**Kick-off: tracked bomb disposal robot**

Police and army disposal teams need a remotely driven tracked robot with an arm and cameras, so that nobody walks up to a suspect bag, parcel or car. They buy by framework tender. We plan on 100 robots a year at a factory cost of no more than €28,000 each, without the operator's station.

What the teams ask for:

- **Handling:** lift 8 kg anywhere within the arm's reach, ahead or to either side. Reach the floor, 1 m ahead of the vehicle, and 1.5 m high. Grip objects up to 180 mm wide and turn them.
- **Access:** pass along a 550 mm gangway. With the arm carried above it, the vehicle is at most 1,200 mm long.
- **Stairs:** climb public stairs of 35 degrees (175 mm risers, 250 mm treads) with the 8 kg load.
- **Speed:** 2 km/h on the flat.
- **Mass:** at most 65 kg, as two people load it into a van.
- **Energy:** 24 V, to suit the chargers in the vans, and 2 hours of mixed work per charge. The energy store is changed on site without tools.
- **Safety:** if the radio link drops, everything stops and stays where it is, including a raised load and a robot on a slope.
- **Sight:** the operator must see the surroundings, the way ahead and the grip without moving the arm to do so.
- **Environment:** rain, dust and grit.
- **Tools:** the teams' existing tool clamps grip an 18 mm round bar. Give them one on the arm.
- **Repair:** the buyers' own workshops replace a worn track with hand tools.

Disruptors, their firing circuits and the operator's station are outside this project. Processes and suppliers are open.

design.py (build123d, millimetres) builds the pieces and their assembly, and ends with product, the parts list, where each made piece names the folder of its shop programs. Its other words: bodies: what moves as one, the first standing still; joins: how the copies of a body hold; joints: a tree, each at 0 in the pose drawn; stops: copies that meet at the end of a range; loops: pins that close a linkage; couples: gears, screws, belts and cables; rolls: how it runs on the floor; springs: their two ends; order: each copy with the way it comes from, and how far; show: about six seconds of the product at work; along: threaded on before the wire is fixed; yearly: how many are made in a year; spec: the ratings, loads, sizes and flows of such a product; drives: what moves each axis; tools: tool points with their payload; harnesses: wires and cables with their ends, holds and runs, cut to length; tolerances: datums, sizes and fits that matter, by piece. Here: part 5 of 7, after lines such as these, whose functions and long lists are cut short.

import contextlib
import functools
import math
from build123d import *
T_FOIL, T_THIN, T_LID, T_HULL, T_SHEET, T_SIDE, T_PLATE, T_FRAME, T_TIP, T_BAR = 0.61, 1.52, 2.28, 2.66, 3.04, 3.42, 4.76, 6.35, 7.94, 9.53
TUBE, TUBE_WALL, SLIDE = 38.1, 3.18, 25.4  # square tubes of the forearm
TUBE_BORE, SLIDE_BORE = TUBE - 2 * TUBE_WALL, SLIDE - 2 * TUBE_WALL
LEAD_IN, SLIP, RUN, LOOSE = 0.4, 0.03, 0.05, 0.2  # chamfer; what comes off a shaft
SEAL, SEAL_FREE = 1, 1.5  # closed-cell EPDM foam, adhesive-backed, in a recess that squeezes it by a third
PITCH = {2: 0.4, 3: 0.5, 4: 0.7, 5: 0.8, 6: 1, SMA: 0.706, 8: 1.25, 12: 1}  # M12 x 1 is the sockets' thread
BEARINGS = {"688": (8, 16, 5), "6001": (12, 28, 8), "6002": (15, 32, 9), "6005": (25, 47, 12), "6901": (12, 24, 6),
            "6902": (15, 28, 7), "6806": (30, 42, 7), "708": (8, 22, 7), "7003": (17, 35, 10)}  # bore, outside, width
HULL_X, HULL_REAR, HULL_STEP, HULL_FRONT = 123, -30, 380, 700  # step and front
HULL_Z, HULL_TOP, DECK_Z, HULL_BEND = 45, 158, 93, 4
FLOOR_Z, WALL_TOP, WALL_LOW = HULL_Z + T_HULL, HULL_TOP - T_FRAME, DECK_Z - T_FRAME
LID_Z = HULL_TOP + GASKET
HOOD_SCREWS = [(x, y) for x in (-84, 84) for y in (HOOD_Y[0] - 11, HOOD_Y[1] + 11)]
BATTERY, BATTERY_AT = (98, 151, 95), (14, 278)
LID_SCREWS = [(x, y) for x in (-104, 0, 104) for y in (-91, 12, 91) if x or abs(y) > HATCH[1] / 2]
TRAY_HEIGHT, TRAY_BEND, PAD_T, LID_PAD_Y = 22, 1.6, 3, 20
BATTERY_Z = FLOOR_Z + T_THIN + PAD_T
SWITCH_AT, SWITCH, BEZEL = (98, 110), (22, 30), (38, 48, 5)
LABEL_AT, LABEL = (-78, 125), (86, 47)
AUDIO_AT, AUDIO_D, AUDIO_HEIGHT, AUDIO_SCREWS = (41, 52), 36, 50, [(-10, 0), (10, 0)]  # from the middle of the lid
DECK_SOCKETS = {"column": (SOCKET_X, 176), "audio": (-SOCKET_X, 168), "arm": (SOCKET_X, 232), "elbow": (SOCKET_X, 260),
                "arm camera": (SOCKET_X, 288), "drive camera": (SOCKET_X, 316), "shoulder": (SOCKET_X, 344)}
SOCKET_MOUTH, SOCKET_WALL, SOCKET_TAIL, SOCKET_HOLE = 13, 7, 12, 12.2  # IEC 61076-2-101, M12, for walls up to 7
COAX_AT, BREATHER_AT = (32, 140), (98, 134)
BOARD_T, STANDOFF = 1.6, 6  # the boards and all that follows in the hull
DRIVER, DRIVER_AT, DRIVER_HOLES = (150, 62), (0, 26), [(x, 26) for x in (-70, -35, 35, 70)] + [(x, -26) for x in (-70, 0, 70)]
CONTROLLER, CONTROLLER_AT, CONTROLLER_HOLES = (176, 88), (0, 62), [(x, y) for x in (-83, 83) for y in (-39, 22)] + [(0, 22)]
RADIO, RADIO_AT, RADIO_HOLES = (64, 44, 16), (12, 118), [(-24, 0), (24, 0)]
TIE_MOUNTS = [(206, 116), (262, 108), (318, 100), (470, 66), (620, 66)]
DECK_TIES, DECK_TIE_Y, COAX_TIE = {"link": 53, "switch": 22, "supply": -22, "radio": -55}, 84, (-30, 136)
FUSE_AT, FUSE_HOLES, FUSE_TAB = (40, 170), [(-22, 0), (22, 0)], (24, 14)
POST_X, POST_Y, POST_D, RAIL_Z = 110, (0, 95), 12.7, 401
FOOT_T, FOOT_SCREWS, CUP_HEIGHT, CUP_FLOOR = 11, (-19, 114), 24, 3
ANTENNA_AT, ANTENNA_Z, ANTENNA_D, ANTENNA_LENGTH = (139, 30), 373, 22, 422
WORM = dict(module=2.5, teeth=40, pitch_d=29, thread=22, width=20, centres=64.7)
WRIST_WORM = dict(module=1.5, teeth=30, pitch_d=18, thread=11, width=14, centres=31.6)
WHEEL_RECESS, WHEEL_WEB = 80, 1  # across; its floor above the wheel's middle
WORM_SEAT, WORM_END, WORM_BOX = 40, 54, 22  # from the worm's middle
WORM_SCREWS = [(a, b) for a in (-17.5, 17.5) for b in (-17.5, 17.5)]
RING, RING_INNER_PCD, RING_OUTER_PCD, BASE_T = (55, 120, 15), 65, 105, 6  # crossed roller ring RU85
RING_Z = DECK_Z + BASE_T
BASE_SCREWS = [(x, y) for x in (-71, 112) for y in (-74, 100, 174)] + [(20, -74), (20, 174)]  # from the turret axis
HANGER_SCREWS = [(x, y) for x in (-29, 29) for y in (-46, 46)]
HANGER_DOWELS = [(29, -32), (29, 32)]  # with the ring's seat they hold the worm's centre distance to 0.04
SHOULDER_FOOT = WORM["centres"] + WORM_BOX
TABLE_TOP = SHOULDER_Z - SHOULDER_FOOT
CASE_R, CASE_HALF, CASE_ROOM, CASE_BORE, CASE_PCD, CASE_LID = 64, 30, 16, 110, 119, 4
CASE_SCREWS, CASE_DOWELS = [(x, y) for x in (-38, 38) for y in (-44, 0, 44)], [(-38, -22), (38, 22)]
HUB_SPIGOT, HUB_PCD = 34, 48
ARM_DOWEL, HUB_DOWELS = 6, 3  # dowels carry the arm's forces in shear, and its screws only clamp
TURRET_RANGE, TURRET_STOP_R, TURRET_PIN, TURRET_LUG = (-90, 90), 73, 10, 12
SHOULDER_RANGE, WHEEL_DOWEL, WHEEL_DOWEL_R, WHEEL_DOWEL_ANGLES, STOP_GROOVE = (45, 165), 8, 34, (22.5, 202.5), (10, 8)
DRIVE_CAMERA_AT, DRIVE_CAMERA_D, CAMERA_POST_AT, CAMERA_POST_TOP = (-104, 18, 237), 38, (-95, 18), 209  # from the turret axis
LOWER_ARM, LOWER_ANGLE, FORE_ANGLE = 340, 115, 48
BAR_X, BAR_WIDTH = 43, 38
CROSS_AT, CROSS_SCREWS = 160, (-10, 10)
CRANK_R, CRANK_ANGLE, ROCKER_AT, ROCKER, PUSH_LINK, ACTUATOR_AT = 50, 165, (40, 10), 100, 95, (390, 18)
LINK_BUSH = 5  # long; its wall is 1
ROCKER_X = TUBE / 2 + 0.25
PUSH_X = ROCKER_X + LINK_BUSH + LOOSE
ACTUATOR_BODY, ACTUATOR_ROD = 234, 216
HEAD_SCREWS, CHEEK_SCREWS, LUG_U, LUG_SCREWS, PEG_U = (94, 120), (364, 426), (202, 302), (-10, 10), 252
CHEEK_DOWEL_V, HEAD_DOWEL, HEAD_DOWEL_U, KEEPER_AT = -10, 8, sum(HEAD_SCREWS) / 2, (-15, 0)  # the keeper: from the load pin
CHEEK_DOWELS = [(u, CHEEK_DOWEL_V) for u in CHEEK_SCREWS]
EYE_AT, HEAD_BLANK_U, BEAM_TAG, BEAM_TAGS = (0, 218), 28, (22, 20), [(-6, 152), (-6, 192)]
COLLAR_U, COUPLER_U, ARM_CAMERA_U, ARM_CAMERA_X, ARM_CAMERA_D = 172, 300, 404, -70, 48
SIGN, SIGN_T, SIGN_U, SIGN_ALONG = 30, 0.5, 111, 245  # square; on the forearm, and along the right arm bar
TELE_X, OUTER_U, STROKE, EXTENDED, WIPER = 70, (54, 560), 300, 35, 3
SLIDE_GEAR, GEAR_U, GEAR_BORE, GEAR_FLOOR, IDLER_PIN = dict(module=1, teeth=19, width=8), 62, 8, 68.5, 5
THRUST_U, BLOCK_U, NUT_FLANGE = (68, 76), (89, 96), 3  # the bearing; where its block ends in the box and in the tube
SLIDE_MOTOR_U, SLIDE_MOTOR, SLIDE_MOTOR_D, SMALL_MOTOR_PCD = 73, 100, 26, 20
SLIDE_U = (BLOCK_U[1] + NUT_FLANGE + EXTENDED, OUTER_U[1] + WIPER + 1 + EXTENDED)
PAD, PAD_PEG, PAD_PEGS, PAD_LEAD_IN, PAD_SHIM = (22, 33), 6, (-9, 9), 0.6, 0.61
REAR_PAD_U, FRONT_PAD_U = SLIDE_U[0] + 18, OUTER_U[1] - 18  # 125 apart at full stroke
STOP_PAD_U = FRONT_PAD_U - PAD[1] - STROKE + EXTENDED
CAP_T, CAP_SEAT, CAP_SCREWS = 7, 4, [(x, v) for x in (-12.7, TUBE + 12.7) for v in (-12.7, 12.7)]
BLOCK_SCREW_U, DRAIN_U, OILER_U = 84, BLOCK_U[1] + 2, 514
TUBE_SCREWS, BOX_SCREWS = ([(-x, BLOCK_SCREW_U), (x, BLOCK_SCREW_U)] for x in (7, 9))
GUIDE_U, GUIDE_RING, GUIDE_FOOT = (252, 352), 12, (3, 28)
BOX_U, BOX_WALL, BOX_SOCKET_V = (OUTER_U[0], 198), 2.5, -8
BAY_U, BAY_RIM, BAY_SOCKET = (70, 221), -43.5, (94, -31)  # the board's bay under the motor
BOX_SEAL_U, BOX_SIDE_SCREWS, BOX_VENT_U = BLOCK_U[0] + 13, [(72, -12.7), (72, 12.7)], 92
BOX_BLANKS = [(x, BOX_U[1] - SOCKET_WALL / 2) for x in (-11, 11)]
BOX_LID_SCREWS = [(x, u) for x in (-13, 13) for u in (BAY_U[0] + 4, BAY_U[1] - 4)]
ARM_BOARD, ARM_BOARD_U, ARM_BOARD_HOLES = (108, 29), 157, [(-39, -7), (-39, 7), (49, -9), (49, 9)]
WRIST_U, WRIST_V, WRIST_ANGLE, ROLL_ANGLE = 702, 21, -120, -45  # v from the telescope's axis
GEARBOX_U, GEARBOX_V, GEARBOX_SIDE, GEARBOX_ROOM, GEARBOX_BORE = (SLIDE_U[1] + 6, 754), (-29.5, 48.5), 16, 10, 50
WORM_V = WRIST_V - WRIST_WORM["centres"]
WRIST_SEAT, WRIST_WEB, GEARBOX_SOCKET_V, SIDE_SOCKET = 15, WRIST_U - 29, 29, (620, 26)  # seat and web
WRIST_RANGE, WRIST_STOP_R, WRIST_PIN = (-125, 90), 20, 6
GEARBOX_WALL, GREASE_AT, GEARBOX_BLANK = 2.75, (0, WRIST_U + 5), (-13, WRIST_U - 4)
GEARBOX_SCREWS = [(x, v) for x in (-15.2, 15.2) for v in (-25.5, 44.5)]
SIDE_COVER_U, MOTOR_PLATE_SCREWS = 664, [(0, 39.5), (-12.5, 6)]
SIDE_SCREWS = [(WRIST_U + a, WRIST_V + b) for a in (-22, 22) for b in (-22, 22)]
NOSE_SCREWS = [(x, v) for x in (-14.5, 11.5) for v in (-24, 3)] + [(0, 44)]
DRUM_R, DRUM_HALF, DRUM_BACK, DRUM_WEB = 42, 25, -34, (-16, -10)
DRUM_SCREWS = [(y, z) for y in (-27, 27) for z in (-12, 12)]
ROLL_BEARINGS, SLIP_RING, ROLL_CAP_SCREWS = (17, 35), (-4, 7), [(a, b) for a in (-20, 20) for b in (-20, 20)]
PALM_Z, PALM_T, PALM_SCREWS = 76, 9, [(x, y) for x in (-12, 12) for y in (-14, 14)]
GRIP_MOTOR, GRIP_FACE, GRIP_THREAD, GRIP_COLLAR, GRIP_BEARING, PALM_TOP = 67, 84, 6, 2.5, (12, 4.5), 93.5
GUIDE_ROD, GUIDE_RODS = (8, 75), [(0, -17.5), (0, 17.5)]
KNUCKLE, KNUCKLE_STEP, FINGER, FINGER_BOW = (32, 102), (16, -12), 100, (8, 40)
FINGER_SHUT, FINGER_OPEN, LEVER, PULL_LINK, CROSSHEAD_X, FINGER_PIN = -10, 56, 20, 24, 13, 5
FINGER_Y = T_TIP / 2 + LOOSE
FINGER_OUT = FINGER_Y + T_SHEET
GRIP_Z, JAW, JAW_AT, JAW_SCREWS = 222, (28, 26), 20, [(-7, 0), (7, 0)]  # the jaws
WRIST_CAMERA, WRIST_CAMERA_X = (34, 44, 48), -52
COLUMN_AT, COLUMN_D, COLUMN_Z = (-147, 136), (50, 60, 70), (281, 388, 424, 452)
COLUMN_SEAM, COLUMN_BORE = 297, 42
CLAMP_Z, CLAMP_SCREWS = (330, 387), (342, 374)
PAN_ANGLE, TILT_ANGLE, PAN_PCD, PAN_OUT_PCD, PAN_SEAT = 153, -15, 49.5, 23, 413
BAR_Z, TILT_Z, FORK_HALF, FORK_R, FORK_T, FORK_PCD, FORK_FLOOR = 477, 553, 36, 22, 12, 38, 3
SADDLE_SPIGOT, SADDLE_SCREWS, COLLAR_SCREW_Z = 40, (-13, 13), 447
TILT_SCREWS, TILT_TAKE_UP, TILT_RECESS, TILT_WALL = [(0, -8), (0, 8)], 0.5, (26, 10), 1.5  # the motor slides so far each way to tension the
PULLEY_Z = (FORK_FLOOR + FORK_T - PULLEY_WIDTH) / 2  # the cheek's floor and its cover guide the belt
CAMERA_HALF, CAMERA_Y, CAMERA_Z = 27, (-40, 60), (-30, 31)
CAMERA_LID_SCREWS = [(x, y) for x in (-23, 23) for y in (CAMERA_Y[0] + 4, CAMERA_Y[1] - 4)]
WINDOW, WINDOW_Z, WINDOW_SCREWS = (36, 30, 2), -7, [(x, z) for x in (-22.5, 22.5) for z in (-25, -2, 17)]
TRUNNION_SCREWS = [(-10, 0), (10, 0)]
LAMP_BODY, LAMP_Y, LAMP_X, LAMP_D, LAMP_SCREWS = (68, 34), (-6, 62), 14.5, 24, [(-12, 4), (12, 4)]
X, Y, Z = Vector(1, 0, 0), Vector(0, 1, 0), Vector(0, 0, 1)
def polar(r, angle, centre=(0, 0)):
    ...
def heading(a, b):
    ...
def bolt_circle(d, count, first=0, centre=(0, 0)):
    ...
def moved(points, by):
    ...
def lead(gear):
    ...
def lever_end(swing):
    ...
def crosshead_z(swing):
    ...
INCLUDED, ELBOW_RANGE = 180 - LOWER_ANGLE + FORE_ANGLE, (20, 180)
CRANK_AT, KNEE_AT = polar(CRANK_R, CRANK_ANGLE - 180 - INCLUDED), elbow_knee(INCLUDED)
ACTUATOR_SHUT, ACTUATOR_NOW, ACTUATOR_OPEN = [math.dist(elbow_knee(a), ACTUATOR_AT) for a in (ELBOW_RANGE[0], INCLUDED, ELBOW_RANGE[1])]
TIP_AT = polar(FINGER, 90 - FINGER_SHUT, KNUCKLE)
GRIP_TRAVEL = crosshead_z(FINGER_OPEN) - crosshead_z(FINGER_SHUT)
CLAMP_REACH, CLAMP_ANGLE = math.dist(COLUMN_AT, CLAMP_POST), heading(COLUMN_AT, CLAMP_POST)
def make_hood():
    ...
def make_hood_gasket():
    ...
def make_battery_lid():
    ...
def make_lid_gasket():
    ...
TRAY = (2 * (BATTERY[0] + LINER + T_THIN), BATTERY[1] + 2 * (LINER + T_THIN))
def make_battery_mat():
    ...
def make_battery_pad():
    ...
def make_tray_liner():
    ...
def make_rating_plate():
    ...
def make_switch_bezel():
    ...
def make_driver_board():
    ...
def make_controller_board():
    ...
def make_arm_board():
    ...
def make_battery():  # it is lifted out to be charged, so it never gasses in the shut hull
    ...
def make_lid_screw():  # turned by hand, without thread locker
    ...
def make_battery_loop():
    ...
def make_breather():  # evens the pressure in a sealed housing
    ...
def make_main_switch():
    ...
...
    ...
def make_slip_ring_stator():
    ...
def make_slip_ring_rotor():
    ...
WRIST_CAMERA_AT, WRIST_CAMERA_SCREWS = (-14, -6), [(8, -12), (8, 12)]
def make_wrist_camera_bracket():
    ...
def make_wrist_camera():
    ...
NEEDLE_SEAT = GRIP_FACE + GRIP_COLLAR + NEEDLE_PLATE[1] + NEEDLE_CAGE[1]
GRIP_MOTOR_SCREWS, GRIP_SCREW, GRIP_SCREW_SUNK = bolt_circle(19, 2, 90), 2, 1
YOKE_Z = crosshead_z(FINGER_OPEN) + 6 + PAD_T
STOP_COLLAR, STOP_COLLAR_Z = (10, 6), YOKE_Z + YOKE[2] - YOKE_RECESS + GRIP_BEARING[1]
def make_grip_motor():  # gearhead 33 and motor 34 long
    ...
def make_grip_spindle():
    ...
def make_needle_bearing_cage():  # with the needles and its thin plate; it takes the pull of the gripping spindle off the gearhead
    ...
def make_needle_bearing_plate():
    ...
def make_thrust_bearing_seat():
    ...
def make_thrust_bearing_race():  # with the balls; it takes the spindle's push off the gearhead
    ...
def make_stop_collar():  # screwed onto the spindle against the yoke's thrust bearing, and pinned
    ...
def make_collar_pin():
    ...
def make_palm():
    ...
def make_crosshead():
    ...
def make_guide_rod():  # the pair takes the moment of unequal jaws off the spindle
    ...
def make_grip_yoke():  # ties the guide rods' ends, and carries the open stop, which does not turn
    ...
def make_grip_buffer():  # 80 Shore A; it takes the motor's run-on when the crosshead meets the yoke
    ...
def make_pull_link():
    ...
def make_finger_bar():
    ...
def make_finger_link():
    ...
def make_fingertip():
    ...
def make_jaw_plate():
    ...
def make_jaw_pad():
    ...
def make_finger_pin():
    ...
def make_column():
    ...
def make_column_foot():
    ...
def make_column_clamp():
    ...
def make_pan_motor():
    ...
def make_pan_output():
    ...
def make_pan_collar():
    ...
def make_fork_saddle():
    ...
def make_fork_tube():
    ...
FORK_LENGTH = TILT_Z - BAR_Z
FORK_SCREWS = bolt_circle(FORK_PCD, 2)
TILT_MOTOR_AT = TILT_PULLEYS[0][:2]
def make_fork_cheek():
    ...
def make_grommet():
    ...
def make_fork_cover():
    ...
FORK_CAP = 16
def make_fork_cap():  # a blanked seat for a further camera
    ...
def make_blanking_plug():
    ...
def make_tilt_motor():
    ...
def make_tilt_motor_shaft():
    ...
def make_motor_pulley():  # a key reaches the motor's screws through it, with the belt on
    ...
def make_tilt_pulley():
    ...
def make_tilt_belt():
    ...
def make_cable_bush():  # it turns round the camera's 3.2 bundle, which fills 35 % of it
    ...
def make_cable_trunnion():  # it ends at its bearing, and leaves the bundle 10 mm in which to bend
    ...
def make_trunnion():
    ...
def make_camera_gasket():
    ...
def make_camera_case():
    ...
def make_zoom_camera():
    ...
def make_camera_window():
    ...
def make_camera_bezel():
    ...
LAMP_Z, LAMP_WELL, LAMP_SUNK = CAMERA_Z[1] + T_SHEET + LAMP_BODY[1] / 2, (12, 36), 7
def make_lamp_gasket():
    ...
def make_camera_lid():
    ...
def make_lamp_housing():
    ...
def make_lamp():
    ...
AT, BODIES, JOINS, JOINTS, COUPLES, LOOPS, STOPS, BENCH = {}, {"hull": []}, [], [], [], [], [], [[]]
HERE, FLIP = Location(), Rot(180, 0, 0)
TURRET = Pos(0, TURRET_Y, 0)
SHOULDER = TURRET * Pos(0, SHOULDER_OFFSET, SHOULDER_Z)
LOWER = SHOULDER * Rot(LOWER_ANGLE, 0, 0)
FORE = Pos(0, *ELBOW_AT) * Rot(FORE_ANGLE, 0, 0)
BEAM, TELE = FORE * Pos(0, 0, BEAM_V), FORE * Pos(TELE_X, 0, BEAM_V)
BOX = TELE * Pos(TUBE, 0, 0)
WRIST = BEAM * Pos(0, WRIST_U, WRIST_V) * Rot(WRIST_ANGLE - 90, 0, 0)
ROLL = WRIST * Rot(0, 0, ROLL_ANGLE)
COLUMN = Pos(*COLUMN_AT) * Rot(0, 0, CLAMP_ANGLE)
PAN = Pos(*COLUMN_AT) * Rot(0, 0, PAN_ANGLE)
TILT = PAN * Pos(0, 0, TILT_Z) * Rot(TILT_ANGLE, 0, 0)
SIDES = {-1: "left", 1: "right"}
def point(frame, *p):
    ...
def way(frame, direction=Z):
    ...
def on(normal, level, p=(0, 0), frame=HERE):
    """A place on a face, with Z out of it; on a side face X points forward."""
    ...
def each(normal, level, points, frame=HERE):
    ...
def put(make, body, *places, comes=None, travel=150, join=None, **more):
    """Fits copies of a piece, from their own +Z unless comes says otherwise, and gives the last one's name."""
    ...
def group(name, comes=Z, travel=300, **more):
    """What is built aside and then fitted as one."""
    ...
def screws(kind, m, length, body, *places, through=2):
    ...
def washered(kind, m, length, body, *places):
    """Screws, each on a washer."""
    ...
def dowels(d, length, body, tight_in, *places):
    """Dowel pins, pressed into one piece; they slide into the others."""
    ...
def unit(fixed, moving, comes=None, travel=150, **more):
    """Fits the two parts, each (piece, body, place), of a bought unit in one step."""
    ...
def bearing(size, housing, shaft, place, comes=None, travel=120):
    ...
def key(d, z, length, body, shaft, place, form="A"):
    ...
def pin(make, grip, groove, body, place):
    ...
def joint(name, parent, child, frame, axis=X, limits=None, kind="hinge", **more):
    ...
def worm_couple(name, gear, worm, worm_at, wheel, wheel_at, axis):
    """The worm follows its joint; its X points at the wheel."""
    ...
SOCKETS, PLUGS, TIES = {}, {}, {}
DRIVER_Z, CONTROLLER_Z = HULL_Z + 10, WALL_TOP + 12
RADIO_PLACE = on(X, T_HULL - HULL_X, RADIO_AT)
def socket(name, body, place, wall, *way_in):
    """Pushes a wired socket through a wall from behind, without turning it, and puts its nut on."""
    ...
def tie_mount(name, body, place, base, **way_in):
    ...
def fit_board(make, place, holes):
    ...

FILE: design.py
def build_electrics():
    put(make_radio, "hull", RADIO_PLACE, path=[[60, 0, 0], [0, 15, 0], [0, 0, 120]])
    screws("Button", 4, 8, "hull", *each(-X, -HULL_X, moved(RADIO_HOLES, RADIO_AT)))
    put(make_breaker, "hull", on(-Z, WALL_TOP, FUSE_AT), path=[[0, 60, -1], [0, 0, 60]])
    screws("Button", 4, 12, "hull", *each(Z, HULL_TOP, moved(FUSE_HOLES, FUSE_AT)))
    fit_board(make_driver_board, on(Z, DRIVER_Z, DRIVER_AT), DRIVER_HOLES)
    for k, place in enumerate(each(X, T_HULL - HULL_X, TIE_MOUNTS), 1):
        tie_mount(f"tie {k}", "hull", place, "Hull tub-1", path=[[80, 0, 0], [0, 0, 120]])
    for name, x in DECK_TIES.items():
        tie_mount(name, "hull", on(-Z, WALL_TOP, (x, DECK_TIE_Y)) * Rot(0, 0, 90), "Top deck-1", path=[[0, -45, -2], [0, 0, 60]])
    tie_mount("coax", "hull", on(Y, HULL_REAR + T_FRAME, COAX_TIE), "Rear panel-1", path=[[0, 30, 0], [0, 0, 60]])
    put(make_main_switch, "hull", on(-Y, HULL_REAR, SWITCH_AT), join=("Rear panel-1", "snap"))
    put(make_switch_bezel, "hull", on(-Y, HULL_REAR, SWITCH_AT), join=("Rear panel-1", "glue"))
    put(make_rating_plate, "hull", on(-Y, HULL_REAR, LABEL_AT), join=("Rear panel-1", "glue"))
    put(make_breather, "hull", on(Y, HULL_STEP, BREATHER_AT), travel=20)
    put(make_coax_bulkhead, "hull", on(X, HULL_X, COAX_AT))
    put(make_coax_nut, "hull", on(-X, HULL_X - T_HULL, COAX_AT), path=[[-70, 0, 0], [0, 0, 80]])
    for name, p in DECK_SOCKETS.items():
        socket(name, "hull", on(Z, HULL_TOP, p), T_FRAME, [0.3 * (BATTERY_AT[0] - p[0]), 0, 0], [0, BATTERY_AT[1] - p[1], 0], [0, 0, 80])


def worm_drive(name, body, place, motor, shaft, turn=0):
    """The worm is screwed in past its wheel; cap and motor then hold its bearings."""
    rotor = f"{name} worm"
    worm = put(make_worm, rotor, place * Rot(0, 0, turn), lead=lead(WORM), at=point(place))
    for end in (place, place * FLIP):
        outer, inner = bearing("7003", body, rotor, end * Pos(0, 0, WORM_SEAT))
        JOINS.append([inner, worm, "press"])
    face_at = place * Pos(0, 0, WORM_END) * FLIP
    put(make_worm_shim, body, place * FLIP * Pos(0, 0, WORM_SEAT + BEARINGS["7003"][2]))
    put(make_worm_cap, body, place * FLIP * Pos(0, 0, WORM_END))
    unit((motor, body, face_at), (shaft, rotor, face_at * Rot(0, 0, -turn)))
    for end in (place, place * FLIP):
        screws("Cap", 4, 12, body, *each(Z, WORM_END + 5, WORM_SCREWS, end))
    joint(rotor, body, rotor, place, Z)
    return worm


TURRET_WORM = TURRET * Location(Plane((WORM["centres"], 0, DECK_Z - WORM_BOX), x_dir=-X, z_dir=Y))
SHOULDER_WORM = SHOULDER * Location(Plane((0, 0, -WORM["centres"]), x_dir=Z, z_dir=-Y))


def build_turret():
    wheel_at = on(Z, DECK_Z - WORM_BOX, frame=TURRET)
    with group("turret"):
        base = put(make_turret_base, "hull", on(Z, DECK_Z, frame=TURRET))
        dowels(5, 16, "hull", base, *each(-Z, RING_Z, moved(HANGER_DOWELS, (WORM["centres"], 0)), TURRET))
        put(make_worm_hanger, "hull", Pos(TURRET_WORM.position), comes=-Z)
        screws("Cap", 5, 16, "hull", *each(-Z, WORM_BOX - HANGER_T, HANGER_SCREWS, Pos(TURRET_WORM.position)))
        unit((make_slewing_outer_ring, "hull", on(Z, RING_Z, frame=TURRET)), (make_slewing_inner_ring, "turret", on(Z, RING_Z, frame=TURRET)), Z)
        screws("Cap", 5, 16, "hull", *each(Z, RING_Z + RING[2] - 5, bolt_circle(RING_OUTER_PCD, 8, 22.5), TURRET))
        with group("table"):
            table = put(make_turret_table, "turret", on(Z, RING_Z + RING[2], frame=TURRET))
            put(make_case_dowel, "turret", *each(Z, -SHOULDER_FOOT - 8, CASE_DOWELS, SHOULDER), join=(table, "press"))
            put(make_turret_stop_pin, "turret", on(-Z, TABLE_TOP, (0, TURRET_STOP_R), TURRET), join=(table, "press"))
            put(make_camera_post, "turret", on(Z, TABLE_TOP, CAMERA_POST_AT, TURRET))
            screws("Sunk", 6, 20, "turret", on(-Z, RING_Z + RING[2] + 0.6, CAMERA_POST_AT, TURRET))
        screws("Sunk", 5, 16, "turret", *each(Z, TABLE_TOP, bolt_circle(RING_INNER_PCD, 8), TURRET))
        put(make_turret_spacer, "turret", wheel_at * Pos(0, 0, WORM["width"] / 2), comes=-Z)
        wheel = put(make_worm_wheel, "turret", wheel_at * FLIP)
        screws("Cap", 5, 35, "turret", *each(-Z, -WHEEL_WEB, bolt_circle(RING_INNER_PCD, 8), wheel_at))
        worm = worm_drive("turret", "hull", TURRET_WORM, make_turret_motor, make_turret_motor_shaft)
    screws("Cap", 6, 12, "hull", *each(Z, RING_Z, BASE_SCREWS, TURRET))
    joint("turret", "hull", "turret", on(Z, RING_Z, frame=TURRET), Z, TURRET_RANGE)
    STOPS.extend({"joint": "turret", "at": angle, "between": ["Turret stop pin-1", "Turret base-1"]} for angle in TURRET_RANGE)
    worm_couple("turret", WORM, worm, TURRET_WORM, wheel, wheel_at, Z)


def build_shoulder():
    side, arm = on(X, 0, frame=SHOULDER), "lower arm"
    shaft_at = on(X, 0, frame=LOWER)
    worm_turn = ((LOWER_ANGLE + 90) * WORM["teeth"]) % 360
    with group("shoulder"):
        put(make_shoulder_case, "turret", side)
        bearing("6005", "turret", arm, side * Pos(0, 0, -HUB_RUN[0]))
        with group("shoulder wheel", X):
            shaft = put(make_shoulder_shaft, arm, shaft_at)
            put(make_wheel_dowel, arm, *each(-Z, WHEEL_WEB, WHEEL_DOWELS, shaft_at), join=(shaft, "press"))
            wheel = put(make_worm_wheel, arm, shaft_at)
            screws("Cap", 5, 16, arm, *each(Z, WHEEL_WEB, bolt_circle(RING_INNER_PCD, 8), shaft_at))
        bearing("6005", "turret", arm, side * Pos(0, 0, CASE_ROOM))
        put(make_shoulder_lid, "turret", side)
        screws("Button", 4, 10, "turret", *each(Z, CASE_HALF, bolt_circle(CASE_PCD, 6), side))
        worm = worm_drive("shoulder", "turret", SHOULDER_WORM, make_shoulder_motor, make_shoulder_motor_shaft, worm_turn)
    screws("Cap", 6, 20, "turret", *each(Z, 12 - SHOULDER_FOOT, CASE_SCREWS, SHOULDER))
    for s in SIDES:
        for turn in (0, 180):
            key(25, s * HUB_KEY[0], HUB_KEY[1], arm, shaft, shaft_at * Rot(0, 0, turn), "B")
        with group(f"{SIDES[s]} hub", X * s, 28):
            hub = put(make_arm_hub, arm, on(X * s, 0, frame=LOWER))
            dowels(ARM_DOWEL, 20, arm, hub, *each(X * s, s * (CASE_HALF + 3), bolt_circle(HUB_PCD, HUB_DOWELS), LOWER))
    joint("shoulder", "turret", arm, SHOULDER, X, [a - LOWER_ANGLE for a in SHOULDER_RANGE])
    STOPS.extend({"joint": "shoulder", "at": angle - LOWER_ANGLE, "between": ["Wheel dowel-1", "Shoulder case-1"]} for angle in SHOULDER_RANGE)
    worm_couple("shoulder", WORM, worm, SHOULDER_WORM, wheel, shaft_at, X)


def arm_bar(s):
    put(make_arm_bar, "lower arm", on(X, s * (BAR_X + T_BAR / 2) - T_BAR / 2, frame=LOWER), path=[[s * 12, 0, 0], [0, 0, 600]])
    screws("Cap", 6, 18, "lower arm", *each(X * s, s * HUB_RUN[1], bolt_circle(HUB_PCD, 6, 30), LOWER))
    put(make_shoulder_cap, "lower arm", on(X * s, s * HUB_RUN[1], frame=LOWER), travel=8)
    screws("Sunk", 6, 16, "lower arm", on(X * s, s * (HUB_RUN[1] + 5), frame=LOWER))


def side_plate(s, inner, thick, a, b=None):
    """The place of a flat piece beside the forearm, with its origin at a and its X toward b."""
    return on(X, s * (inner + thick / 2) - thick / 2, a, FORE) * Rot(0, 0, heading(a, b) if b else 0)


def bushed_link(make, body, place, length, root_bush, comes=X, travel=150):
    """A link of the elbow, with a bush pressed into each eye."""
    with group(body, comes, travel):
        plate = put(make, body, place)
        for bush, x in ((root_bush, 0), (make_link_bush, length)):
            put(bush, body, place * Pos(x, 0, (T_PLATE - LINK_BUSH) / 2), join=(plate, "press"))


LOAD_PIN_PLACE = on(-X, 0, ACTUATOR_AT, FORE)
ACTUATOR_PLACE = FORE * Pos(0, *ACTUATOR_AT) * Rot(heading(ACTUATOR_AT, KNEE_AT) - 90, 0, 0) * Rot(0, 0, 180)

def build_arm():
    low, fore, ahead = "lower arm", "forearm", way(FORE, Y)
    arm_bar(-1)
    put(make_cross_block, low, LOWER * Pos(0, CROSS_AT, 0), comes=X)
    put(make_elbow_pin, low, on(X, 0, frame=FORE))
    put(make_elbow_spacer, low, on(X, -BAR_X, frame=FORE))
    put(make_crank_sleeve, low, on(X, -BAR_X, CRANK_AT, FORE))
    bushed_link(make_push_link, "left push link", side_plate(-1, PUSH_X, T_PLATE, CRANK_AT, KNEE_AT), PUSH_LINK, make_crank_bush)
    put(make_crank_pin, low, on(X, 0, CRANK_AT, FORE))
    with group("upper arm", X):
        head = put(make_elbow_head, fore, on(X, 0, frame=FORE))
        put(make_upper_beam, fore, BEAM, comes=ahead)
        put(make_beam_collar, fore, on(Y, COLLAR_U - 6, frame=BEAM), travel=300, join=("Upper beam-1", "press"))
        put(make_beam_plug, fore, BEAM, comes=ahead)
        for s in SIDES:
            put(make_elbow_bush, fore, on(X * s, s * TUBE / 2, frame=FORE), join=(head, "press"))
            screws("Button", 6, 12, fore, *each(X * s, s * TUBE / 2, [(u, 0) for u in HEAD_SCREWS], BEAM))
            put(make_beam_cheek, fore, side_plate(s, TUBE / 2, T_PLATE, (0, 0)), comes=X * s)
            screws("Button", 6, 20, fore, *each(X * s, s * (TUBE / 2 + T_PLATE), [(u, 0) for u in CHEEK_SCREWS], BEAM))
        dowels(HEAD_DOWEL, 40, fore, head, on(X, -20, (HEAD_DOWEL_U, 0), BEAM))
        dowels(ARM_DOWEL, 50, fore, "Beam plug-1", *each(X, -25, CHEEK_DOWELS, BEAM))
    put(make_elbow_spacer, low, on(-X, BAR_X, frame=FORE), comes=X)
    unit((make_elbow_actuator, "actuator", ACTUATOR_PLACE), (make_actuator_rod, "actuator rod", ACTUATOR_PLACE * Pos(0, 0, ACTUATOR_NOW)), way(FORE, -Z), 45)
    pin(make_load_pin, SHORT_GRIP, 8, fore, LOAD_PIN_PLACE)
    screws("Button", 4, 8, fore, on(Z, LOAD_HEAD_RUN[0] + KEEPER_T, KEEPER_AT, LOAD_PIN_PLACE))
    for s in SIDES:
        bushed_link(make_rocker, f"{SIDES[s]} rocker", side_plate(s, ROCKER_X, T_PLATE, ROCKER_AT, KNEE_AT), ROCKER, make_link_bush, way(FORE, -Z), 40)
    pin(make_short_pin, SHORT_GRIP, 8, fore, on(X, 0, ROCKER_AT, FORE) * Rot(0, 0, 180))
    bushed_link(make_push_link, "right push link", side_plate(1, PUSH_X, T_PLATE, CRANK_AT, KNEE_AT), PUSH_LINK, make_crank_bush)
    put(make_crank_sleeve, low, on(-X, BAR_X, CRANK_AT, FORE), comes=X)
    pin(make_knee_pin, LONG_GRIP, 8, "actuator rod", on(X, 0, KNEE_AT, FORE) * Rot(0, 0, 180))
    arm_bar(1)
    for s in SIDES:
        screws("Button", 6, 20, low, *each(X * s, s * HUB_RUN[1], [(CROSS_AT + a, 0) for a in CROSS_SCREWS], LOWER))
        put(make_elbow_cap, low, on(X * s, s * HUB_RUN[1], frame=FORE))
        screws("Sunk", 6, 16, low, on(X * s, s * (HUB_RUN[1] + 5), frame=FORE))
    joint("elbow", low, fore, FORE, X, [a - INCLUDED for a in ELBOW_RANGE])
    joint("actuator pivot", fore, "actuator", FORE * Pos(0, *ACTUATOR_AT))
    joint("actuator stroke", "actuator", "actuator rod", ACTUATOR_PLACE * Pos(0, 0, ACTUATOR_BODY), Z, (ACTUATOR_SHUT - ACTUATOR_NOW, ACTUATOR_OPEN - ACTUATOR_NOW), "slide")
    for s, side in SIDES.items():
        for parent, child, x, p in ((fore, f"{side} rocker", ROCKER_X, ROCKER_AT), (low, f"{side} push link", PUSH_X, CRANK_AT)):
            joint(child, parent, child, FORE * Pos(s * (x + T_PLATE / 2), *p))
            LOOPS.append({"between": [child, "actuator rod"], "at": point(FORE, s * (x + T_PLATE / 2), *KNEE_AT), "axis": list(X)})


def build_gripper():
    hand, ahead, shut, nose = "gripper", way(ROLL), crosshead_z(FINGER_SHUT), on(Z, GRIP_FACE, frame=ROLL)
    palm = put(make_palm, hand, ROLL)
    put(make_guide_rod, hand, *each(Z, PALM_Z, GUIDE_RODS, ROLL), join=(palm, "press"))
    unit((make_needle_bearing_cage, hand, on(-Z, NEEDLE_SEAT, frame=ROLL)), (make_needle_bearing_plate, "grip spindle", nose * Pos(0, 0, GRIP_COLLAR)), way(ROLL, -Z))
    unit((make_grip_motor, hand, nose), (make_grip_spindle, "grip spindle", nose))
    screws("Cap", GRIP_SCREW, 12, hand, *each(Z, PALM_TOP - GRIP_SCREW_SUNK, GRIP_MOTOR_SCREWS, ROLL))
    put(make_crosshead, "crosshead", on(Z, shut, frame=ROLL))
    with group("grip yoke", ahead, 100):
        yoke = put(make_grip_yoke, hand, on(Z, YOKE_Z, frame=ROLL))
        put(make_grip_buffer, hand, on(-Z, YOKE_Z, frame=ROLL), join=(yoke, "glue"))
    unit((make_thrust_bearing_seat, hand, on(Z, STOP_COLLAR_Z - GRIP_BEARING[1], frame=ROLL)), (make_thrust_bearing_race, "grip spindle", on(-Z, STOP_COLLAR_Z, frame=ROLL)), ahead)
    collar = put(make_stop_collar, "grip spindle", on(Z, STOP_COLLAR_Z, frame=ROLL))
    put(make_collar_pin, "grip spindle", on(Y, -STOP_COLLAR[0] / 2, (0, STOP_COLLAR_Z + STOP_COLLAR[1] / 2), ROLL), join=(collar, "press"))
    joint("grip", hand, "crosshead", on(Z, shut, frame=ROLL), Z, (0, GRIP_TRAVEL), "slide")
    joint("grip spindle", hand, "grip spindle", nose, Z)
    COUPLES.append({"follows": "grip spindle", "drive": "grip", "ratio": -360 / PITCH[GRIP_THREAD], "between": ["Grip spindle-1", "Crosshead-1"]})
    lever, nut = lever_end(FINGER_SHUT), (CROSSHEAD_X, shut)
    outer, outer_tip = moved([KNUCKLE, TIP_AT], KNUCKLE_STEP)
    for side, turn in (("first", 0), ("second", 180)):
        flat = on(-Y, 0, frame=ROLL * Rot(0, 0, turn))
        finger, parallel, tip, pull = (f"{side} {name}" for name in ("finger", "finger link", "fingertip", "pull link"))
        put(make_pull_link, pull, on(Z, -T_TIP / 2, lever, flat) * Rot(0, 0, heading(lever, nut)), path=[way(ROLL, Z * 26), way(flat, X * 60)])
        for level, comes in ((-FINGER_OUT, -Z), (FINGER_Y, Z)):
            for make, body, root in ((make_finger_bar, finger, KNUCKLE), (make_finger_link, parallel, outer)):
                put(make, body, on(Z, level, root, flat) * Rot(0, 0, -FINGER_SHUT), comes=way(flat, comes))
        with group(tip, way(flat, X), 150):
            put(make_fingertip, tip, on(Z, -T_TIP / 2, TIP_AT, flat))
            jaw = on(-X, PAD_T, (TIP_AT[1] + JAW_AT, 0), flat)
            plate = put(make_jaw_plate, tip, jaw * Pos(0, 0, -T_SHEET))
            screws("Sunk", 3, 8, tip, *each(Z, 0, JAW_SCREWS, jaw))
            put(make_jaw_pad, tip, jaw, join=(plate, "glue"))
        for body, p, away in ((finger, KNUCKLE, 90), (finger, lever, 90), (finger, TIP_AT, 90), (parallel, outer, 0), (parallel, outer_tip, 0), ("crosshead", nut, 90)):
            pin(make_finger_pin, FINGER_GRIP, 4, body, on(Z, 0, p, flat) * Rot(0, 0, away + 180))
        for parent, child, p in ((hand, finger, KNUCKLE), (hand, parallel, outer), (finger, tip, TIP_AT), ("crosshead", pull, nut)):
            joint(child, parent, child, on(Z, 0, p, flat), Z)
        for pair, p in (([pull, finger], lever), ([tip, parallel], outer_tip)):
            LOOPS.append({"between": pair, "at": point(flat, *p), "axis": way(flat)})


CLIP_PLACE = on(X, DRUM_HALF + WRIST_FLANGE, polar(*WRIST_CLIP), WRIST) * Rot(0, 0, WRIST_CLIP[1])


def build_wrist():
    wrist, hand, back = "wrist", "gripper", way(WRIST, -Z)
    put(make_wrist_drum, wrist, WRIST)
    unit((make_roll_motor, wrist, on(Z, DRUM_WEB[0], frame=WRIST)), (make_roll_motor_shaft, hand, on(Z, DRUM_WEB[0], frame=ROLL)))
    screws("Button", 4, 12, wrist, *each(Z, DRUM_WEB[1], ROLL_MOTOR_SCREWS, WRIST))
    with group("roll spindle", way(WRIST)):
        spindle = put(make_roll_spindle, hand, ROLL)
        put(make_roll_cap, wrist, on(Z, DRUM_R, frame=WRIST), comes=back)
        bearing("6806", wrist, hand, on(Z, ROLL_BEARINGS[1], frame=WRIST), back)
        put(make_roll_spacer, wrist, on(-Z, ROLL_BEARINGS[1], frame=WRIST))
        bearing("6806", wrist, hand, on(Z, ROLL_BEARINGS[0], frame=WRIST), back)
        JOINS.extend([f"Bearing 6806 inner-{k}", spindle, "press"] for k in (1, 2))
        put(make_circlip, hand, on(-Z, ROLL_BEARINGS[0], frame=ROLL), join=(spindle, "snap"))
        _, rotor = unit((make_slip_ring_stator, wrist, on(Z, SLIP_RING[0], frame=WRIST)), (make_slip_ring_rotor, hand, on(Z, SLIP_RING[0], frame=ROLL)))
        JOINS.append([rotor, spindle, "glue"])  # retaining compound
    screws("Button", 3, 10, wrist, *each(Z, DRUM_R + T_SHEET, ROLL_CAP_SCREWS, WRIST))
    screws("Set", 4, 5, wrist, on(X, 23.95, (0, SLIP_Z), WRIST))
    with group("gripper", way(WRIST)):
        build_gripper()
    screws("Cap", 4, 16, hand, *each(Z, PALM_Z + PALM_T, PALM_SCREWS, ROLL))
    put(make_wrist_shaft, wrist, on(X, 0, frame=WRIST))
    screws("Sunk", 5, 16, wrist, *each(X, DRUM_HALF + WRIST_FLANGE, DRUM_SCREWS, WRIST))
    put(make_wrist_stop_pin, wrist, on(-Z, 10, (WRIST_PIN_X, 0), WRIST), join=("Wrist shaft-1", "press"))
    put(make_cable_clip, wrist, CLIP_PLACE)
    screws("Button", 3, 6, wrist, CLIP_PLACE * Pos(0, 0, 2 * CLIP_STRIP))
    put(make_wrist_camera_bracket, wrist, WRIST, comes=-X)
    screws("Cap", 5, 30, wrist, *each(-X, WRIST_CAMERA_X + 6, DRUM_SCREWS[:2], WRIST))
    put(make_wrist_camera, wrist, WRIST * Pos(WRIST_CAMERA_X, *WRIST_CAMERA_AT), comes=-X)
    screws("Hex", 3, 8, wrist, *each(X, WRIST_CAMERA_X + 4, moved(WRIST_CAMERA_SCREWS, WRIST_CAMERA_AT), WRIST))
    joint("wrist roll", wrist, hand, on(Z, DRUM_R, frame=WRIST), Z)


def build_wrist_gearbox():
    slide, rotor, ahead, back = "slide", "wrist pitch worm", way(TELE, Y), way(TELE, -Y)
    axis = TELE * Location(Plane((0, WRIST_U, WORM_V), x_dir=Z, z_dir=-Y))
    worm_at = axis * Rot(0, 0, WRIST_ANGLE * WRIST_WORM["teeth"] % 360)
    wheel_at = on(X, TELE_X, frame=WRIST)
    put(make_wrist_gearbox, slide, TELE)
    for angle, place in zip(WRIST_RANGE, each(-X, -TUBE / 2, WRIST_STOPS, TELE)):
        STOPS.append({"joint": "wrist pitch", "at": angle - WRIST_ANGLE, "between": ["Wrist stop pin-1", screws("Cap", 5, 8, slide, place)]})
    put(make_grease_plug, slide, on(Z, GEARBOX_V[1], GREASE_AT, TELE))
    screws("Button", 3, 5, slide, on(Z, GEARBOX_V[1], GEARBOX_BLANK, TELE))
    bearing("708", slide, rotor, worm_at * Pos(0, 0, WRIST_SEAT), ahead)
    bearing("6902", slide, "wrist", wheel_at * Pos(0, 0, -GEARBOX_ROOM - BEARINGS["6902"][2]))
    with group("wrist", -X):
        build_wrist()
    key(15, 0, WRIST_KEY, "wrist", "Wrist shaft-1", wheel_at, "B")
    wheel = put(make_wrist_wheel, "wrist", wheel_at)
    worm = put(make_wrist_worm, rotor, worm_at, comes=ahead, lead=lead(WRIST_WORM), at=point(axis))
    bearing("708", slide, rotor, worm_at * FLIP * Pos(0, 0, WRIST_SEAT))
    put(make_wrist_shim, slide, axis * FLIP * Pos(0, 0, WRIST_SEAT + BEARINGS["708"][2]))
    put(make_gearbox_nose, slide, TELE, comes=ahead)
    screws("Sunk", 3, 10, slide, *each(Y, GEARBOX_U[1] + 4, NOSE_SCREWS, TELE))
    bearing("6902", slide, "wrist", wheel_at * Pos(0, 0, GEARBOX_ROOM))
    put(make_gearbox_cover, slide, TELE, comes=X)
    screws("Button", 3, 8, slide, *each(X, TUBE / 2, SIDE_SCREWS, TELE))
    cap_at = wheel_at * Pos(0, 0, GEARBOX_ROOM + BEARINGS["6902"][2])
    put(make_shaft_cap, "wrist", cap_at)
    screws("Sunk", 5, 12, "wrist", cap_at * Pos(0, 0, SHAFT_CAP[1]))
    with group("pitch motor", back, 100):
        put(make_pitch_motor_plate, slide, on(-Y, WRIST_WEB + T_SHEET, frame=TELE))
        unit((make_pitch_motor, slide, on(Y, WRIST_WEB, (0, WORM_V), TELE)), (make_pitch_motor_shaft, rotor, worm_at * Pos(0, 0, WRIST_U - WRIST_WEB) * Rot(0, 180, 0)))
        screws("Sunk", 3, 8, slide, *each(Y, WRIST_WEB + T_SHEET, moved(PITCH_MOTOR_SCREWS, (0, WORM_V)), TELE))
    screws("Button", 3, 8, slide, *each(-Y, WRIST_WEB, MOTOR_PLATE_SCREWS, TELE), through=WRIST_WEB - GEARBOX_U[0])
    socket("wrist", slide, on(-X, -TUBE / 2, SIDE_SOCKET, TELE), GEARBOX_WALL, way(TELE, -Y * 60))
    joint("wrist pitch", slide, "wrist", wheel_at, Z, [a - WRIST_ANGLE for a in WRIST_RANGE])
    joint(rotor, slide, rotor, axis, Z)
    worm_couple("wrist pitch", WRIST_WORM, worm, axis, wheel, wheel_at, X)


ARM_BOARD_PLACE = BOX * Location(Plane((0, ARM_BOARD_U, BAY_RIM - SEAL + 8), x_dir=-Y, z_dir=Z))


def slide_pads(body, tube, u, sides, shim):
    """Pads pressed into the bore of the outer tube or onto the slide."""
    inside = body == "forearm"
    for normal in sides:
        wall = Plane(normal * (TUBE_BORE if inside else SLIDE) / 2 + Y * u, x_dir=Y.cross(normal), z_dir=normal if inside else -normal)
        place = TELE * Location(wall) * Pos(0, 0, -shim)
        path = [way(place, -Z * 4), way(TELE, Y * 80)] if inside else [way(place, -Z * 40)]
        if shim:
            put(make_pad_shim, body, place, path=path)
        put(make_slide_pad, body, place, path=path, join=(tube, "press"))


def build_slide():
    """The slide with its whole drive, which goes into the outer tube from behind."""
    fore, slide, back = "forearm", "slide", way(TELE, -Y)
    tube = put(make_slide_tube, slide, TELE)
    unit((make_lead_screw, "lead screw", on(Y, 0, frame=TELE)), (make_lead_nut, slide, on(Y, SLIDE_U[0], frame=TELE)), travel=400)
    for s in SIDES:
        screws("Sunk", 3, 6, slide, on(X * s, s * (SLIDE / 2 - NUT_SCREW_UNDER), (NUT_SCREW_U, 0), TELE))
    slide_pads(slide, tube, REAR_PAD_U, PAD_SIDES, PAD_SHIM)
    slide_pads(slide, tube, STOP_PAD_U, PAD_SIDES[:2], 0)  # without shims these run clear, and only stop the slide
    thrust = put(make_thrust_block, fore, TELE, comes=back)
    put(make_idler_pin, fore, on(Y, OUTER_U[0] + 1, (TUBE / 2, 0), TELE), comes=back, join=(thrust, "press"))
    _, inner = bearing("6001", fore, "lead screw", on(-Y, THRUST_U[1], frame=TELE))
    JOINS.append([inner, "Lead screw-1", "press"])
    motor_at = on(-Y, SLIDE_MOTOR_U, frame=BOX)
    unit((make_slide_motor, fore, motor_at), (make_slide_motor_shaft, "slide motor", motor_at))
    screws("Sunk", 3, 8, fore, *each(-Y, GEAR_FLOOR, SLIDE_MOTOR_SCREWS, BOX))
    idler = put(make_idler_gear, "slide idler", on(Y, GEAR_U, (TUBE / 2, 0), TELE), comes=back)
    joint("slide idler", fore, "slide idler", TELE * Pos(TUBE / 2, GEAR_U, 0), Y)
    for body, frame in (("lead screw", TELE), ("slide motor", BOX)):
        put(make_slide_gear, body, on(Y, GEAR_U, frame=frame), comes=back)
        washered("Button", 4, 8, body, on(-Y, GEAR_END - LOOSE, frame=frame))
        joint(body, fore, body, frame * Pos(0, THRUST_U[1], 0), Y)
    COUPLES.extend([{"follows": "lead screw", "drive": "extension", "ratio": -360 / 3, "between": ["Lead screw-1", "Lead nut-1"], "unit": True},
                    {"follows": "slide idler", "drive": "lead screw", "ratio": -1, "between": [idler, "Slide gear-1"]},
                    {"follows": "slide motor", "drive": "slide idler", "ratio": -1, "between": ["Slide gear-2", idler]}])


def build_telescope():
    fore, slide, ahead, back, down = "forearm", "slide", way(TELE, Y), way(TELE, -Y), way(TELE, -Z * 80)
    tube = put(make_outer_tube, fore, TELE)
    put(make_telescope_lug, fore, *each(X, TUBE / 2, [(u, 0) for u in LUG_U], BEAM), comes=-X, join=(tube, "weld"))
    slide_pads(fore, tube, FRONT_PAD_U, PAD_SIDES, PAD_SHIM)
    with group("slide", back, 700):
        build_slide()
    for s in SIDES:
        screws("Button", 4, 8, fore, *each(Z * s, s * TUBE / 2, TUBE_SCREWS, TELE))
    screws("Button", 3, 5, fore, on(-X, -TUBE / 2, (OILER_U, 0), TELE))
    put(make_wiper, fore, on(Y, OUTER_U[1], frame=TELE), join=(tube, "glue"))
    with group("arm box", ahead):
        box = put(make_arm_box, fore, BOX)
        put(make_box_gasket, fore, on(-X, SEAL - TUBE / 2, frame=BOX), join=(box, "glue"))
        screws("Button", 3, 5, fore, *each(Z, TUBE / 2, BOX_BLANKS, BOX))
        socket("telescope", fore, on(-X, -TUBE / 2, BAY_SOCKET, BOX), BOX_WALL, down)
        socket("coil out", fore, on(Y, BOX_U[1], (0, BOX_SOCKET_V), BOX), SOCKET_WALL, down)
    screws("Button", 3, 8, fore, *each(X, TUBE / 2, BOX_SIDE_SCREWS, BOX))
    screws("Button", 4, 8, fore, *each(Z, TUBE / 2, BOX_SCREWS, BOX))
    with group("telescope cap", back, 150):
        cap = put(make_telescope_cap, fore, TELE)
        put(make_cap_gasket, fore, on(Y, OUTER_U[0] - SEAL, frame=TELE), join=(cap, "glue"))
    screws("Cap", 3, 12, fore, *each(-Y, OUTER_U[0] - CAP_SEAT, CAP_SCREWS, TELE))
    floor = on(Z, BAY_RIM - SEAL - T_PLATE, frame=BOX)
    with group("arm board", way(BOX, -Z), 60):
        lid = put(make_arm_box_lid, fore, floor)
        put(make_bay_gasket, fore, floor * Pos(0, 0, T_PLATE), join=(lid, "glue"))
        put(make_breather, fore, on(-Z, 0, (0, BOX_VENT_U), floor), travel=20)
        put(make_board_spacer, fore, *each(Z, -8, ARM_BOARD_HOLES, ARM_BOARD_PLACE))
        screws("Sunk", 3, 8, fore, *each(-Z, -8 - T_PLATE, ARM_BOARD_HOLES, ARM_BOARD_PLACE))
        put(make_arm_board, fore, ARM_BOARD_PLACE)
        screws("Button", 3, 5, fore, *each(Z, BOARD_T, ARM_BOARD_HOLES, ARM_BOARD_PLACE))
    screws("Sunk", 3, 10, fore, *each(-Z, 0, BOX_LID_SCREWS, floor))
    with group("wrist gearbox", ahead):
        build_wrist_gearbox()
        with group("gearbox back", back, 150):
            put(make_gearbox_back, slide, TELE)
            socket("coil in", slide, on(-Y, SLIDE_U[1], (0, GEARBOX_SOCKET_V), TELE), GEARBOX_U[0] - SLIDE_U[1])
        screws("Sunk", 3, 12, slide, *each(-Y, SLIDE_U[1], GEARBOX_SCREWS, TELE))
    for s in SIDES:
        screws("Sunk", 4, 10, slide, *each(X * s, s * SLIDE / 2, [(SLIDE_U[1] + a, 0) for a in SLIDE_SCREWS], TELE))
    joint("extension", fore, slide, TELE * Pos(0, FRONT_PAD_U, 0), Y, (-EXTENDED, STROKE - EXTENDED), "slide")


DRIVE_CAMERA = TURRET * Pos(*DRIVE_CAMERA_AT)

def build_arm_fittings():
    fore = "forearm"
    put(make_tool_peg, fore, on(-X, -TUBE / 2, (PEG_U, 0), BEAM))
    screws("Cap", 6, 12, fore, on(X, -TUBE_BORE / 2, (PEG_U, 0), BEAM), through=TUBE)
    with group("telescope", X):
        build_telescope()
    screws("Cap", 6, 16, fore, *each(-X, TUBE_BORE / 2, LUG_HOLES, BEAM), through=TUBE)
    holder = BEAM * Pos(0, ARM_CAMERA_U, 0)
    put(make_arm_camera_holder, fore, holder)
    screws("Button", 5, 25, fore, *each(Z, ARM_CAMERA_D / 2 + 6, HOLDER_SCREWS, holder))
    put(make_arm_camera, fore, on(Y, 0, (ARM_CAMERA_X, 0), holder))
    screws("Set", 4, 5, fore, on(Z, ARM_CAMERA_D / 2 + 5, (ARM_CAMERA_X, 0), holder))
    bracket = on(Z, TUBE / 2, (0, COUPLER_U), BEAM)
    put(make_coupler_bracket, fore, bracket)
    screws("Button", 3, 6, fore, *each(Z, 3, COUPLER_SCREWS, bracket))
    ends = on(Y, COUPLER_T, (0, COUPLER_V), bracket), on(-Y, 0, (0, COUPLER_V), bracket)
    coupler = put(make_coupler, fore, ends[0], travel=30)
    SOCKETS.update({"coupler": (coupler, ends[0]), "coupler rear": (coupler, ends[1])})
    put(make_cable_eye, fore, on(Z, TUBE / 2, EYE_AT, BEAM))
    put(make_beam_tag, fore, *each(Z, TUBE / 2, BEAM_TAGS, BEAM), travel=20, join=("Upper beam-1", "glue"))
    put(make_warning_sign, fore, on(Z, TUBE / 2, (0, SIGN_U), BEAM), travel=20, join=("Upper beam-1", "glue"))
    put(make_warning_sign, "lower arm", on(X, HUB_RUN[1], (SIGN_ALONG, 0), LOWER), travel=20, join=("Arm bar-2", "glue"))  # cables cover the left bar
    screws("Button", 3, 6, fore, on(Z, TUBE / 2, (0, HEAD_BLANK_U), BEAM))
    SOCKETS["drive camera back"] = ("Drive camera-1", on(-Y, SOCKET_MOUTH - 34, frame=DRIVE_CAMERA))
    for u in GUIDE_U:
        guide = put(make_cord_guide, fore, TELE * Pos(0, u, 0), comes=X)
        strap = put(make_guide_strap, fore, TELE * Pos(0, u + 2 - GUIDE_FOOT[1], 0), in_place="tied", join=(guide, "tie"))
        JOINS.append([strap, "Outer tube-1", "tie"])
    post = on(Z, 0, CAMERA_POST_AT, TURRET)
    put(make_cable_bridge, "turret", post, travel=45)
    screws("Set", 4, 10, "turret", on(-X, -BRIDGE_BOSS, (0, sum(BRIDGE_Z) / 2), post))
    put(make_drive_camera_holder, "turret", DRIVE_CAMERA, travel=60)
    screws("Button", 6, 12, "turret", on(Z, HOLDER_POST[1] + 3, (HOLDER_POST[0], 0), DRIVE_CAMERA))
    put(make_drive_camera, "turret", on(Y, 0, frame=DRIVE_CAMERA))
    screws("Set", 4, 5, "turret", on(Z, DRIVE_CAMERA_D / 2 + 5, frame=DRIVE_CAMERA))


def build_camera():
    head, front = "camera", on(Y, CAMERA_Y[1], frame=TILT) * Rot(0, 0, 180)
    case = put(make_camera_case, head, TILT)
    tie_mount("case", head, on(Y, CAMERA_Y[0] + 3.5, frame=TILT), case, path=[way(TILT, Y * 12), way(TILT, Z * 60)])
    put(make_zoom_camera, head, TILT)
    screws("Sunk", 3, 8, head, *each(-Z, CAMERA_Z[0], [(0, 10), (0, 40)], TILT))
    put(make_camera_window, head, front * Pos(0, WINDOW_Z, -WINDOW[2]))
    put(make_camera_bezel, head, front)
    screws("Button", 3, 6, head, *each(Z, T_LID, WINDOW_SCREWS, front))
    for s in SIDES:
        put(make_cable_trunnion if s < 0 else make_trunnion, head, on(X * s, 0, frame=TILT))
        screws("Sunk", 3, 6, head, *each(X * s, s * (CAMERA_HALF + 3), TRUNNION_SCREWS, TILT))
    put(make_cable_bush, head, on(-X, 0, frame=TILT), travel=30, join=("Cable trunnion-1", "press"))
    put(make_camera_gasket, head, on(Z, CAMERA_Z[1] - SEAL, frame=TILT), join=(case, "glue"))
    lid = put(make_camera_lid, head, on(Z, CAMERA_Z[1], frame=TILT))
    screws("Sunk", 3, 10, head, *each(Z, CAMERA_Z[1] + T_SHEET, CAMERA_LID_SCREWS, TILT))
    put(make_lamp_gasket, head, on(Z, CAMERA_Z[1] + T_SHEET, frame=TILT), join=(lid, "glue"))
    housing = put(make_lamp_housing, head, on(Z, LAMP_Z, frame=TILT))
    put(make_lamp, head, *each(Y, LAMP_Y[1] - 20, [(s * LAMP_X, LAMP_Z) for s in SIDES], TILT), join=(housing, "glue"))
    screws("Cap", 3, 30, head, *each(Z, LAMP_Z + LAMP_BODY[1] / 2 - LAMP_SUNK, LAMP_SCREWS, TILT))


def build_fork():
    fork, bar = "fork", PAN * Pos(0, 0, BAR_Z)
    cheeks = {s: on(X * s, s * FORK_HALF, frame=bar) * Rot(0, 0, 90 - 90 * s) for s in SIDES}
    motor_at = cheeks[1] * Pos(*TILT_MOTOR_AT)
    put(make_fork_tube, fork, on(X, 0, frame=bar))
    put(make_fork_saddle, fork, PAN, comes=-Z)
    screws("Button", 4, 18, fork, *each(-Z, COLUMN_Z[3] - 10, [(x, 0) for x in SADDLE_SCREWS], PAN))
    for s, place in cheeks.items():
        with group(f"{SIDES[s]} cheek", way(place)):
            cheek = put(make_fork_cheek, fork, place)
            outer, inner = bearing("688", fork, "camera", on(Z, -4, (0, FORK_LENGTH), place), way(place, -Z))
            JOINS.extend([[outer, cheek, "press"], [inner, "Cable trunnion-1" if s < 0 else "Trunnion-1", "press"]])
            if s < 0:
                put(make_grommet, fork, place, travel=20, join=(cheek, "snap"))
                tie_mount("cheek", fork, on(Z, FORK_FLOOR, (0, 34), place) * Rot(0, 0, 90), cheek)
            else:
                unit((make_tilt_motor, fork, motor_at), (make_tilt_motor_shaft, "tilt motor", motor_at))
                screws("Button", 3, 6, fork, *each(Z, TILT_WALL, TILT_SCREWS, motor_at))
        if s < 0:
            with group("camera", way(PAN, X)):
                build_camera()
    put(make_motor_pulley, "tilt motor", motor_at * Pos(0, 0, PULLEY_Z), join=("Tilt motor shaft-1", "glue"))
    put(make_tilt_pulley, "camera", on(X, FORK_HALF + PULLEY_Z, frame=TILT), join=("Trunnion-1", "glue"))
    put(make_tilt_belt, fork, cheeks[1] * Pos(0, 0, PULLEY_Z), in_place="wound")
    for s, place in cheeks.items():
        put(make_fork_cover, fork, place * Pos(0, 0, FORK_T))
        if s > 0:
            put(make_fork_cap, fork, place * Pos(0, 0, FORK_T + T_LID))
            put(make_blanking_plug, fork, on(Y, FORK_R + 1, (0, FORK_T + T_LID + FORK_CAP / 2), place))
        screws("Button", 3, 8, fork, *each(Z, FORK_T + T_LID, moved(FORK_SCREWS, (0, FORK_LENGTH)), place))
        screws("Cap", 3, 35 if s > 0 else 20, fork, *each(Z, FORK_T + T_LID + FORK_CAP * (s > 0), FORK_SCREWS, place))
    joint("camera tilt", fork, "camera", TILT, X, (-45 - TILT_ANGLE, 90 - TILT_ANGLE))
    joint("tilt motor", fork, "tilt motor", motor_at, Z)
    COUPLES.append({"follows": "tilt motor", "drive": "camera tilt", "between": ["Motor pulley-1", "Tilt pulley-1"], "belt": "Tilt belt-1"})


def build_column():
    put(make_column, "hull", COLUMN)
    put(make_column_clamp, "hull", COLUMN, comes=way(COLUMN, X))
    screws("Cap", 4, 20, "hull", *each(X, COLUMN_D[0] / 2 + 16, [(0, z) for z in CLAMP_SCREWS], COLUMN))
    unit((make_pan_motor, "hull", on(Z, PAN_SEAT, frame=COLUMN)), (make_pan_output, "fork", on(Z, PAN_SEAT, frame=PAN)), Z)
    screws("Cap", 3, 12, "hull", *each(Z, PAN_SEAT + 6, bolt_circle(PAN_PCD, 4, 45), COLUMN))
    put(make_pan_collar, "fork", PAN * Rot(0, 0, 45))
    screws("Cap", 3, 10, "fork", *each(Z, COLUMN_Z[2] + 5, bolt_circle(PAN_OUT_PCD, 4, 45), PAN))
    with group("fork"):
        build_fork()
    for turn in range(45, 360, 90):
        screws("Set", 5, 16, "fork", on(X, SADDLE_SPIGOT / 2 - 0.05 + 16, (0, COLLAR_SCREW_Z), PAN * Rot(0, 0, turn)))
    with group("column foot", -Z, 60):
        put(make_column_foot, "hull", COLUMN)
        socket("column foot", "hull", on(-Z, COLUMN_Z[0], frame=COLUMN), SOCKET_WALL, [0, 0, 30])
    for s in SIDES:
        screws("Button", 3, 8, "hull", on(X * s, s * COLUMN_D[0] / 2, (0, COLUMN_SEAM + 4), COLUMN))
    joint("camera pan", "hull", "fork", on(Z, PAN_SEAT, frame=PAN), Z, (-180 - PAN_ANGLE, 180 - PAN_ANGLE))


PACK = on(Z, BATTERY_Z, BATTERY_AT)


def build_top():
    lid = on(Z, LID_Z, BATTERY_AT)
    put(make_battery_mat, "hull", on(Z, FLOOR_Z + T_THIN, BATTERY_AT), join=("Battery tray-1", "glue"))
    for normal in (X, -X, Y, -Y):
        wall = on(normal, (normal.X + normal.Y) * (T_THIN - TRAY[bool(normal.Y)] / 2), (0, TRAY_HEIGHT - 9), on(Z, FLOOR_Z, BATTERY_AT))
        put(make_tray_liner, "hull", wall, path=[list(normal * 20), [0, 0, 150]], join=("Battery tray-1", "glue"))
    battery = put(make_battery, "hull", PACK)
    put(make_battery_loop, "hull", *[on(Z, BATTERY[2], (s * BATTERY[0] / 2, 0), PACK) * Rot(0, 0, 90) for s in SIDES], join=(battery, "glue"))
    fit_board(make_controller_board, on(Z, CONTROLLER_Z, CONTROLLER_AT), CONTROLLER_HOLES)
    put(make_lid_gasket, "hull", on(Z, HULL_TOP, BATTERY_AT))
    with group("battery lid"):
        put(make_battery_lid, "hull", lid)
        put(make_battery_pad, "hull", *each(-Z, 0, [(0, s * LID_PAD_Y) for s in SIDES], lid), join=("Battery lid-1", "glue"))
        put(make_audio_unit, "hull", on(Z, T_LID, AUDIO_AT, lid))
        screws("Button", 4, 8, "hull", *each(-Z, 0, moved(AUDIO_SCREWS, AUDIO_AT), lid))
    put(make_lid_screw, "hull", *each(Z, T_LID, LID_SCREWS, lid), travel=12)
    put(make_hood_gasket, "hull", on(Z, HULL_TOP))
    put(make_hood, "hull", on(Z, LID_Z))
    screws("Cap", 4, 8, "hull", *each(Z, LID_Z + T_LID, HOOD_SCREWS))
    for s in SIDES:
        foot, posts = on(Z, HULL_TOP, (s * POST_X, 0)), [(0, y) for y in POST_Y]
        with group(f"{SIDES[s]} posts"):
            put(make_frame_foot, "hull", foot)
            put(make_post_cup, "hull", *each(Z, FOOT_T, posts, foot))
            put(make_frame_post, "hull", *each(Z, FOOT_T + CUP_FLOOR, posts, foot))
            screws("Sunk", 6, 25, "hull", *each(-Z, 0, posts, foot))
        screws("Cap", 5, 12, "hull", *each(Z, FOOT_T - 5, [(0, y) for y in FOOT_SCREWS], foot))
    with group("column"):
        build_column()
    screws("Set", 6, 8, "hull", *each(-Y, (LOOSE - POST_D) / 2 - 8, [(CLAMP_REACH, sum(CLAMP_Z) / 2 + a) for a in (-6, 6)], COLUMN))
    put(make_antenna_bracket, "hull", on(Z, ANTENNA_Z, (POST_X, 0)))
    put(make_clamp_knob, "hull", on(-X, POST_X + (LOOSE - POST_D) / 2 - 10, (POST_Y[1], ANTENNA_Z + T_BAR / 2)), travel=30)
    put(make_top_rail, "hull", on(Z, RAIL_Z), comes=-Y)
    screws("Sunk", 5, 16, "hull", *each(Z, RAIL_Z + T_BAR, [(s * POST_X, y) for s in SIDES for y in POST_Y]))
    put(make_antenna, "hull", on(Z, ANTENNA_Z + T_BAR, ANTENNA_AT))
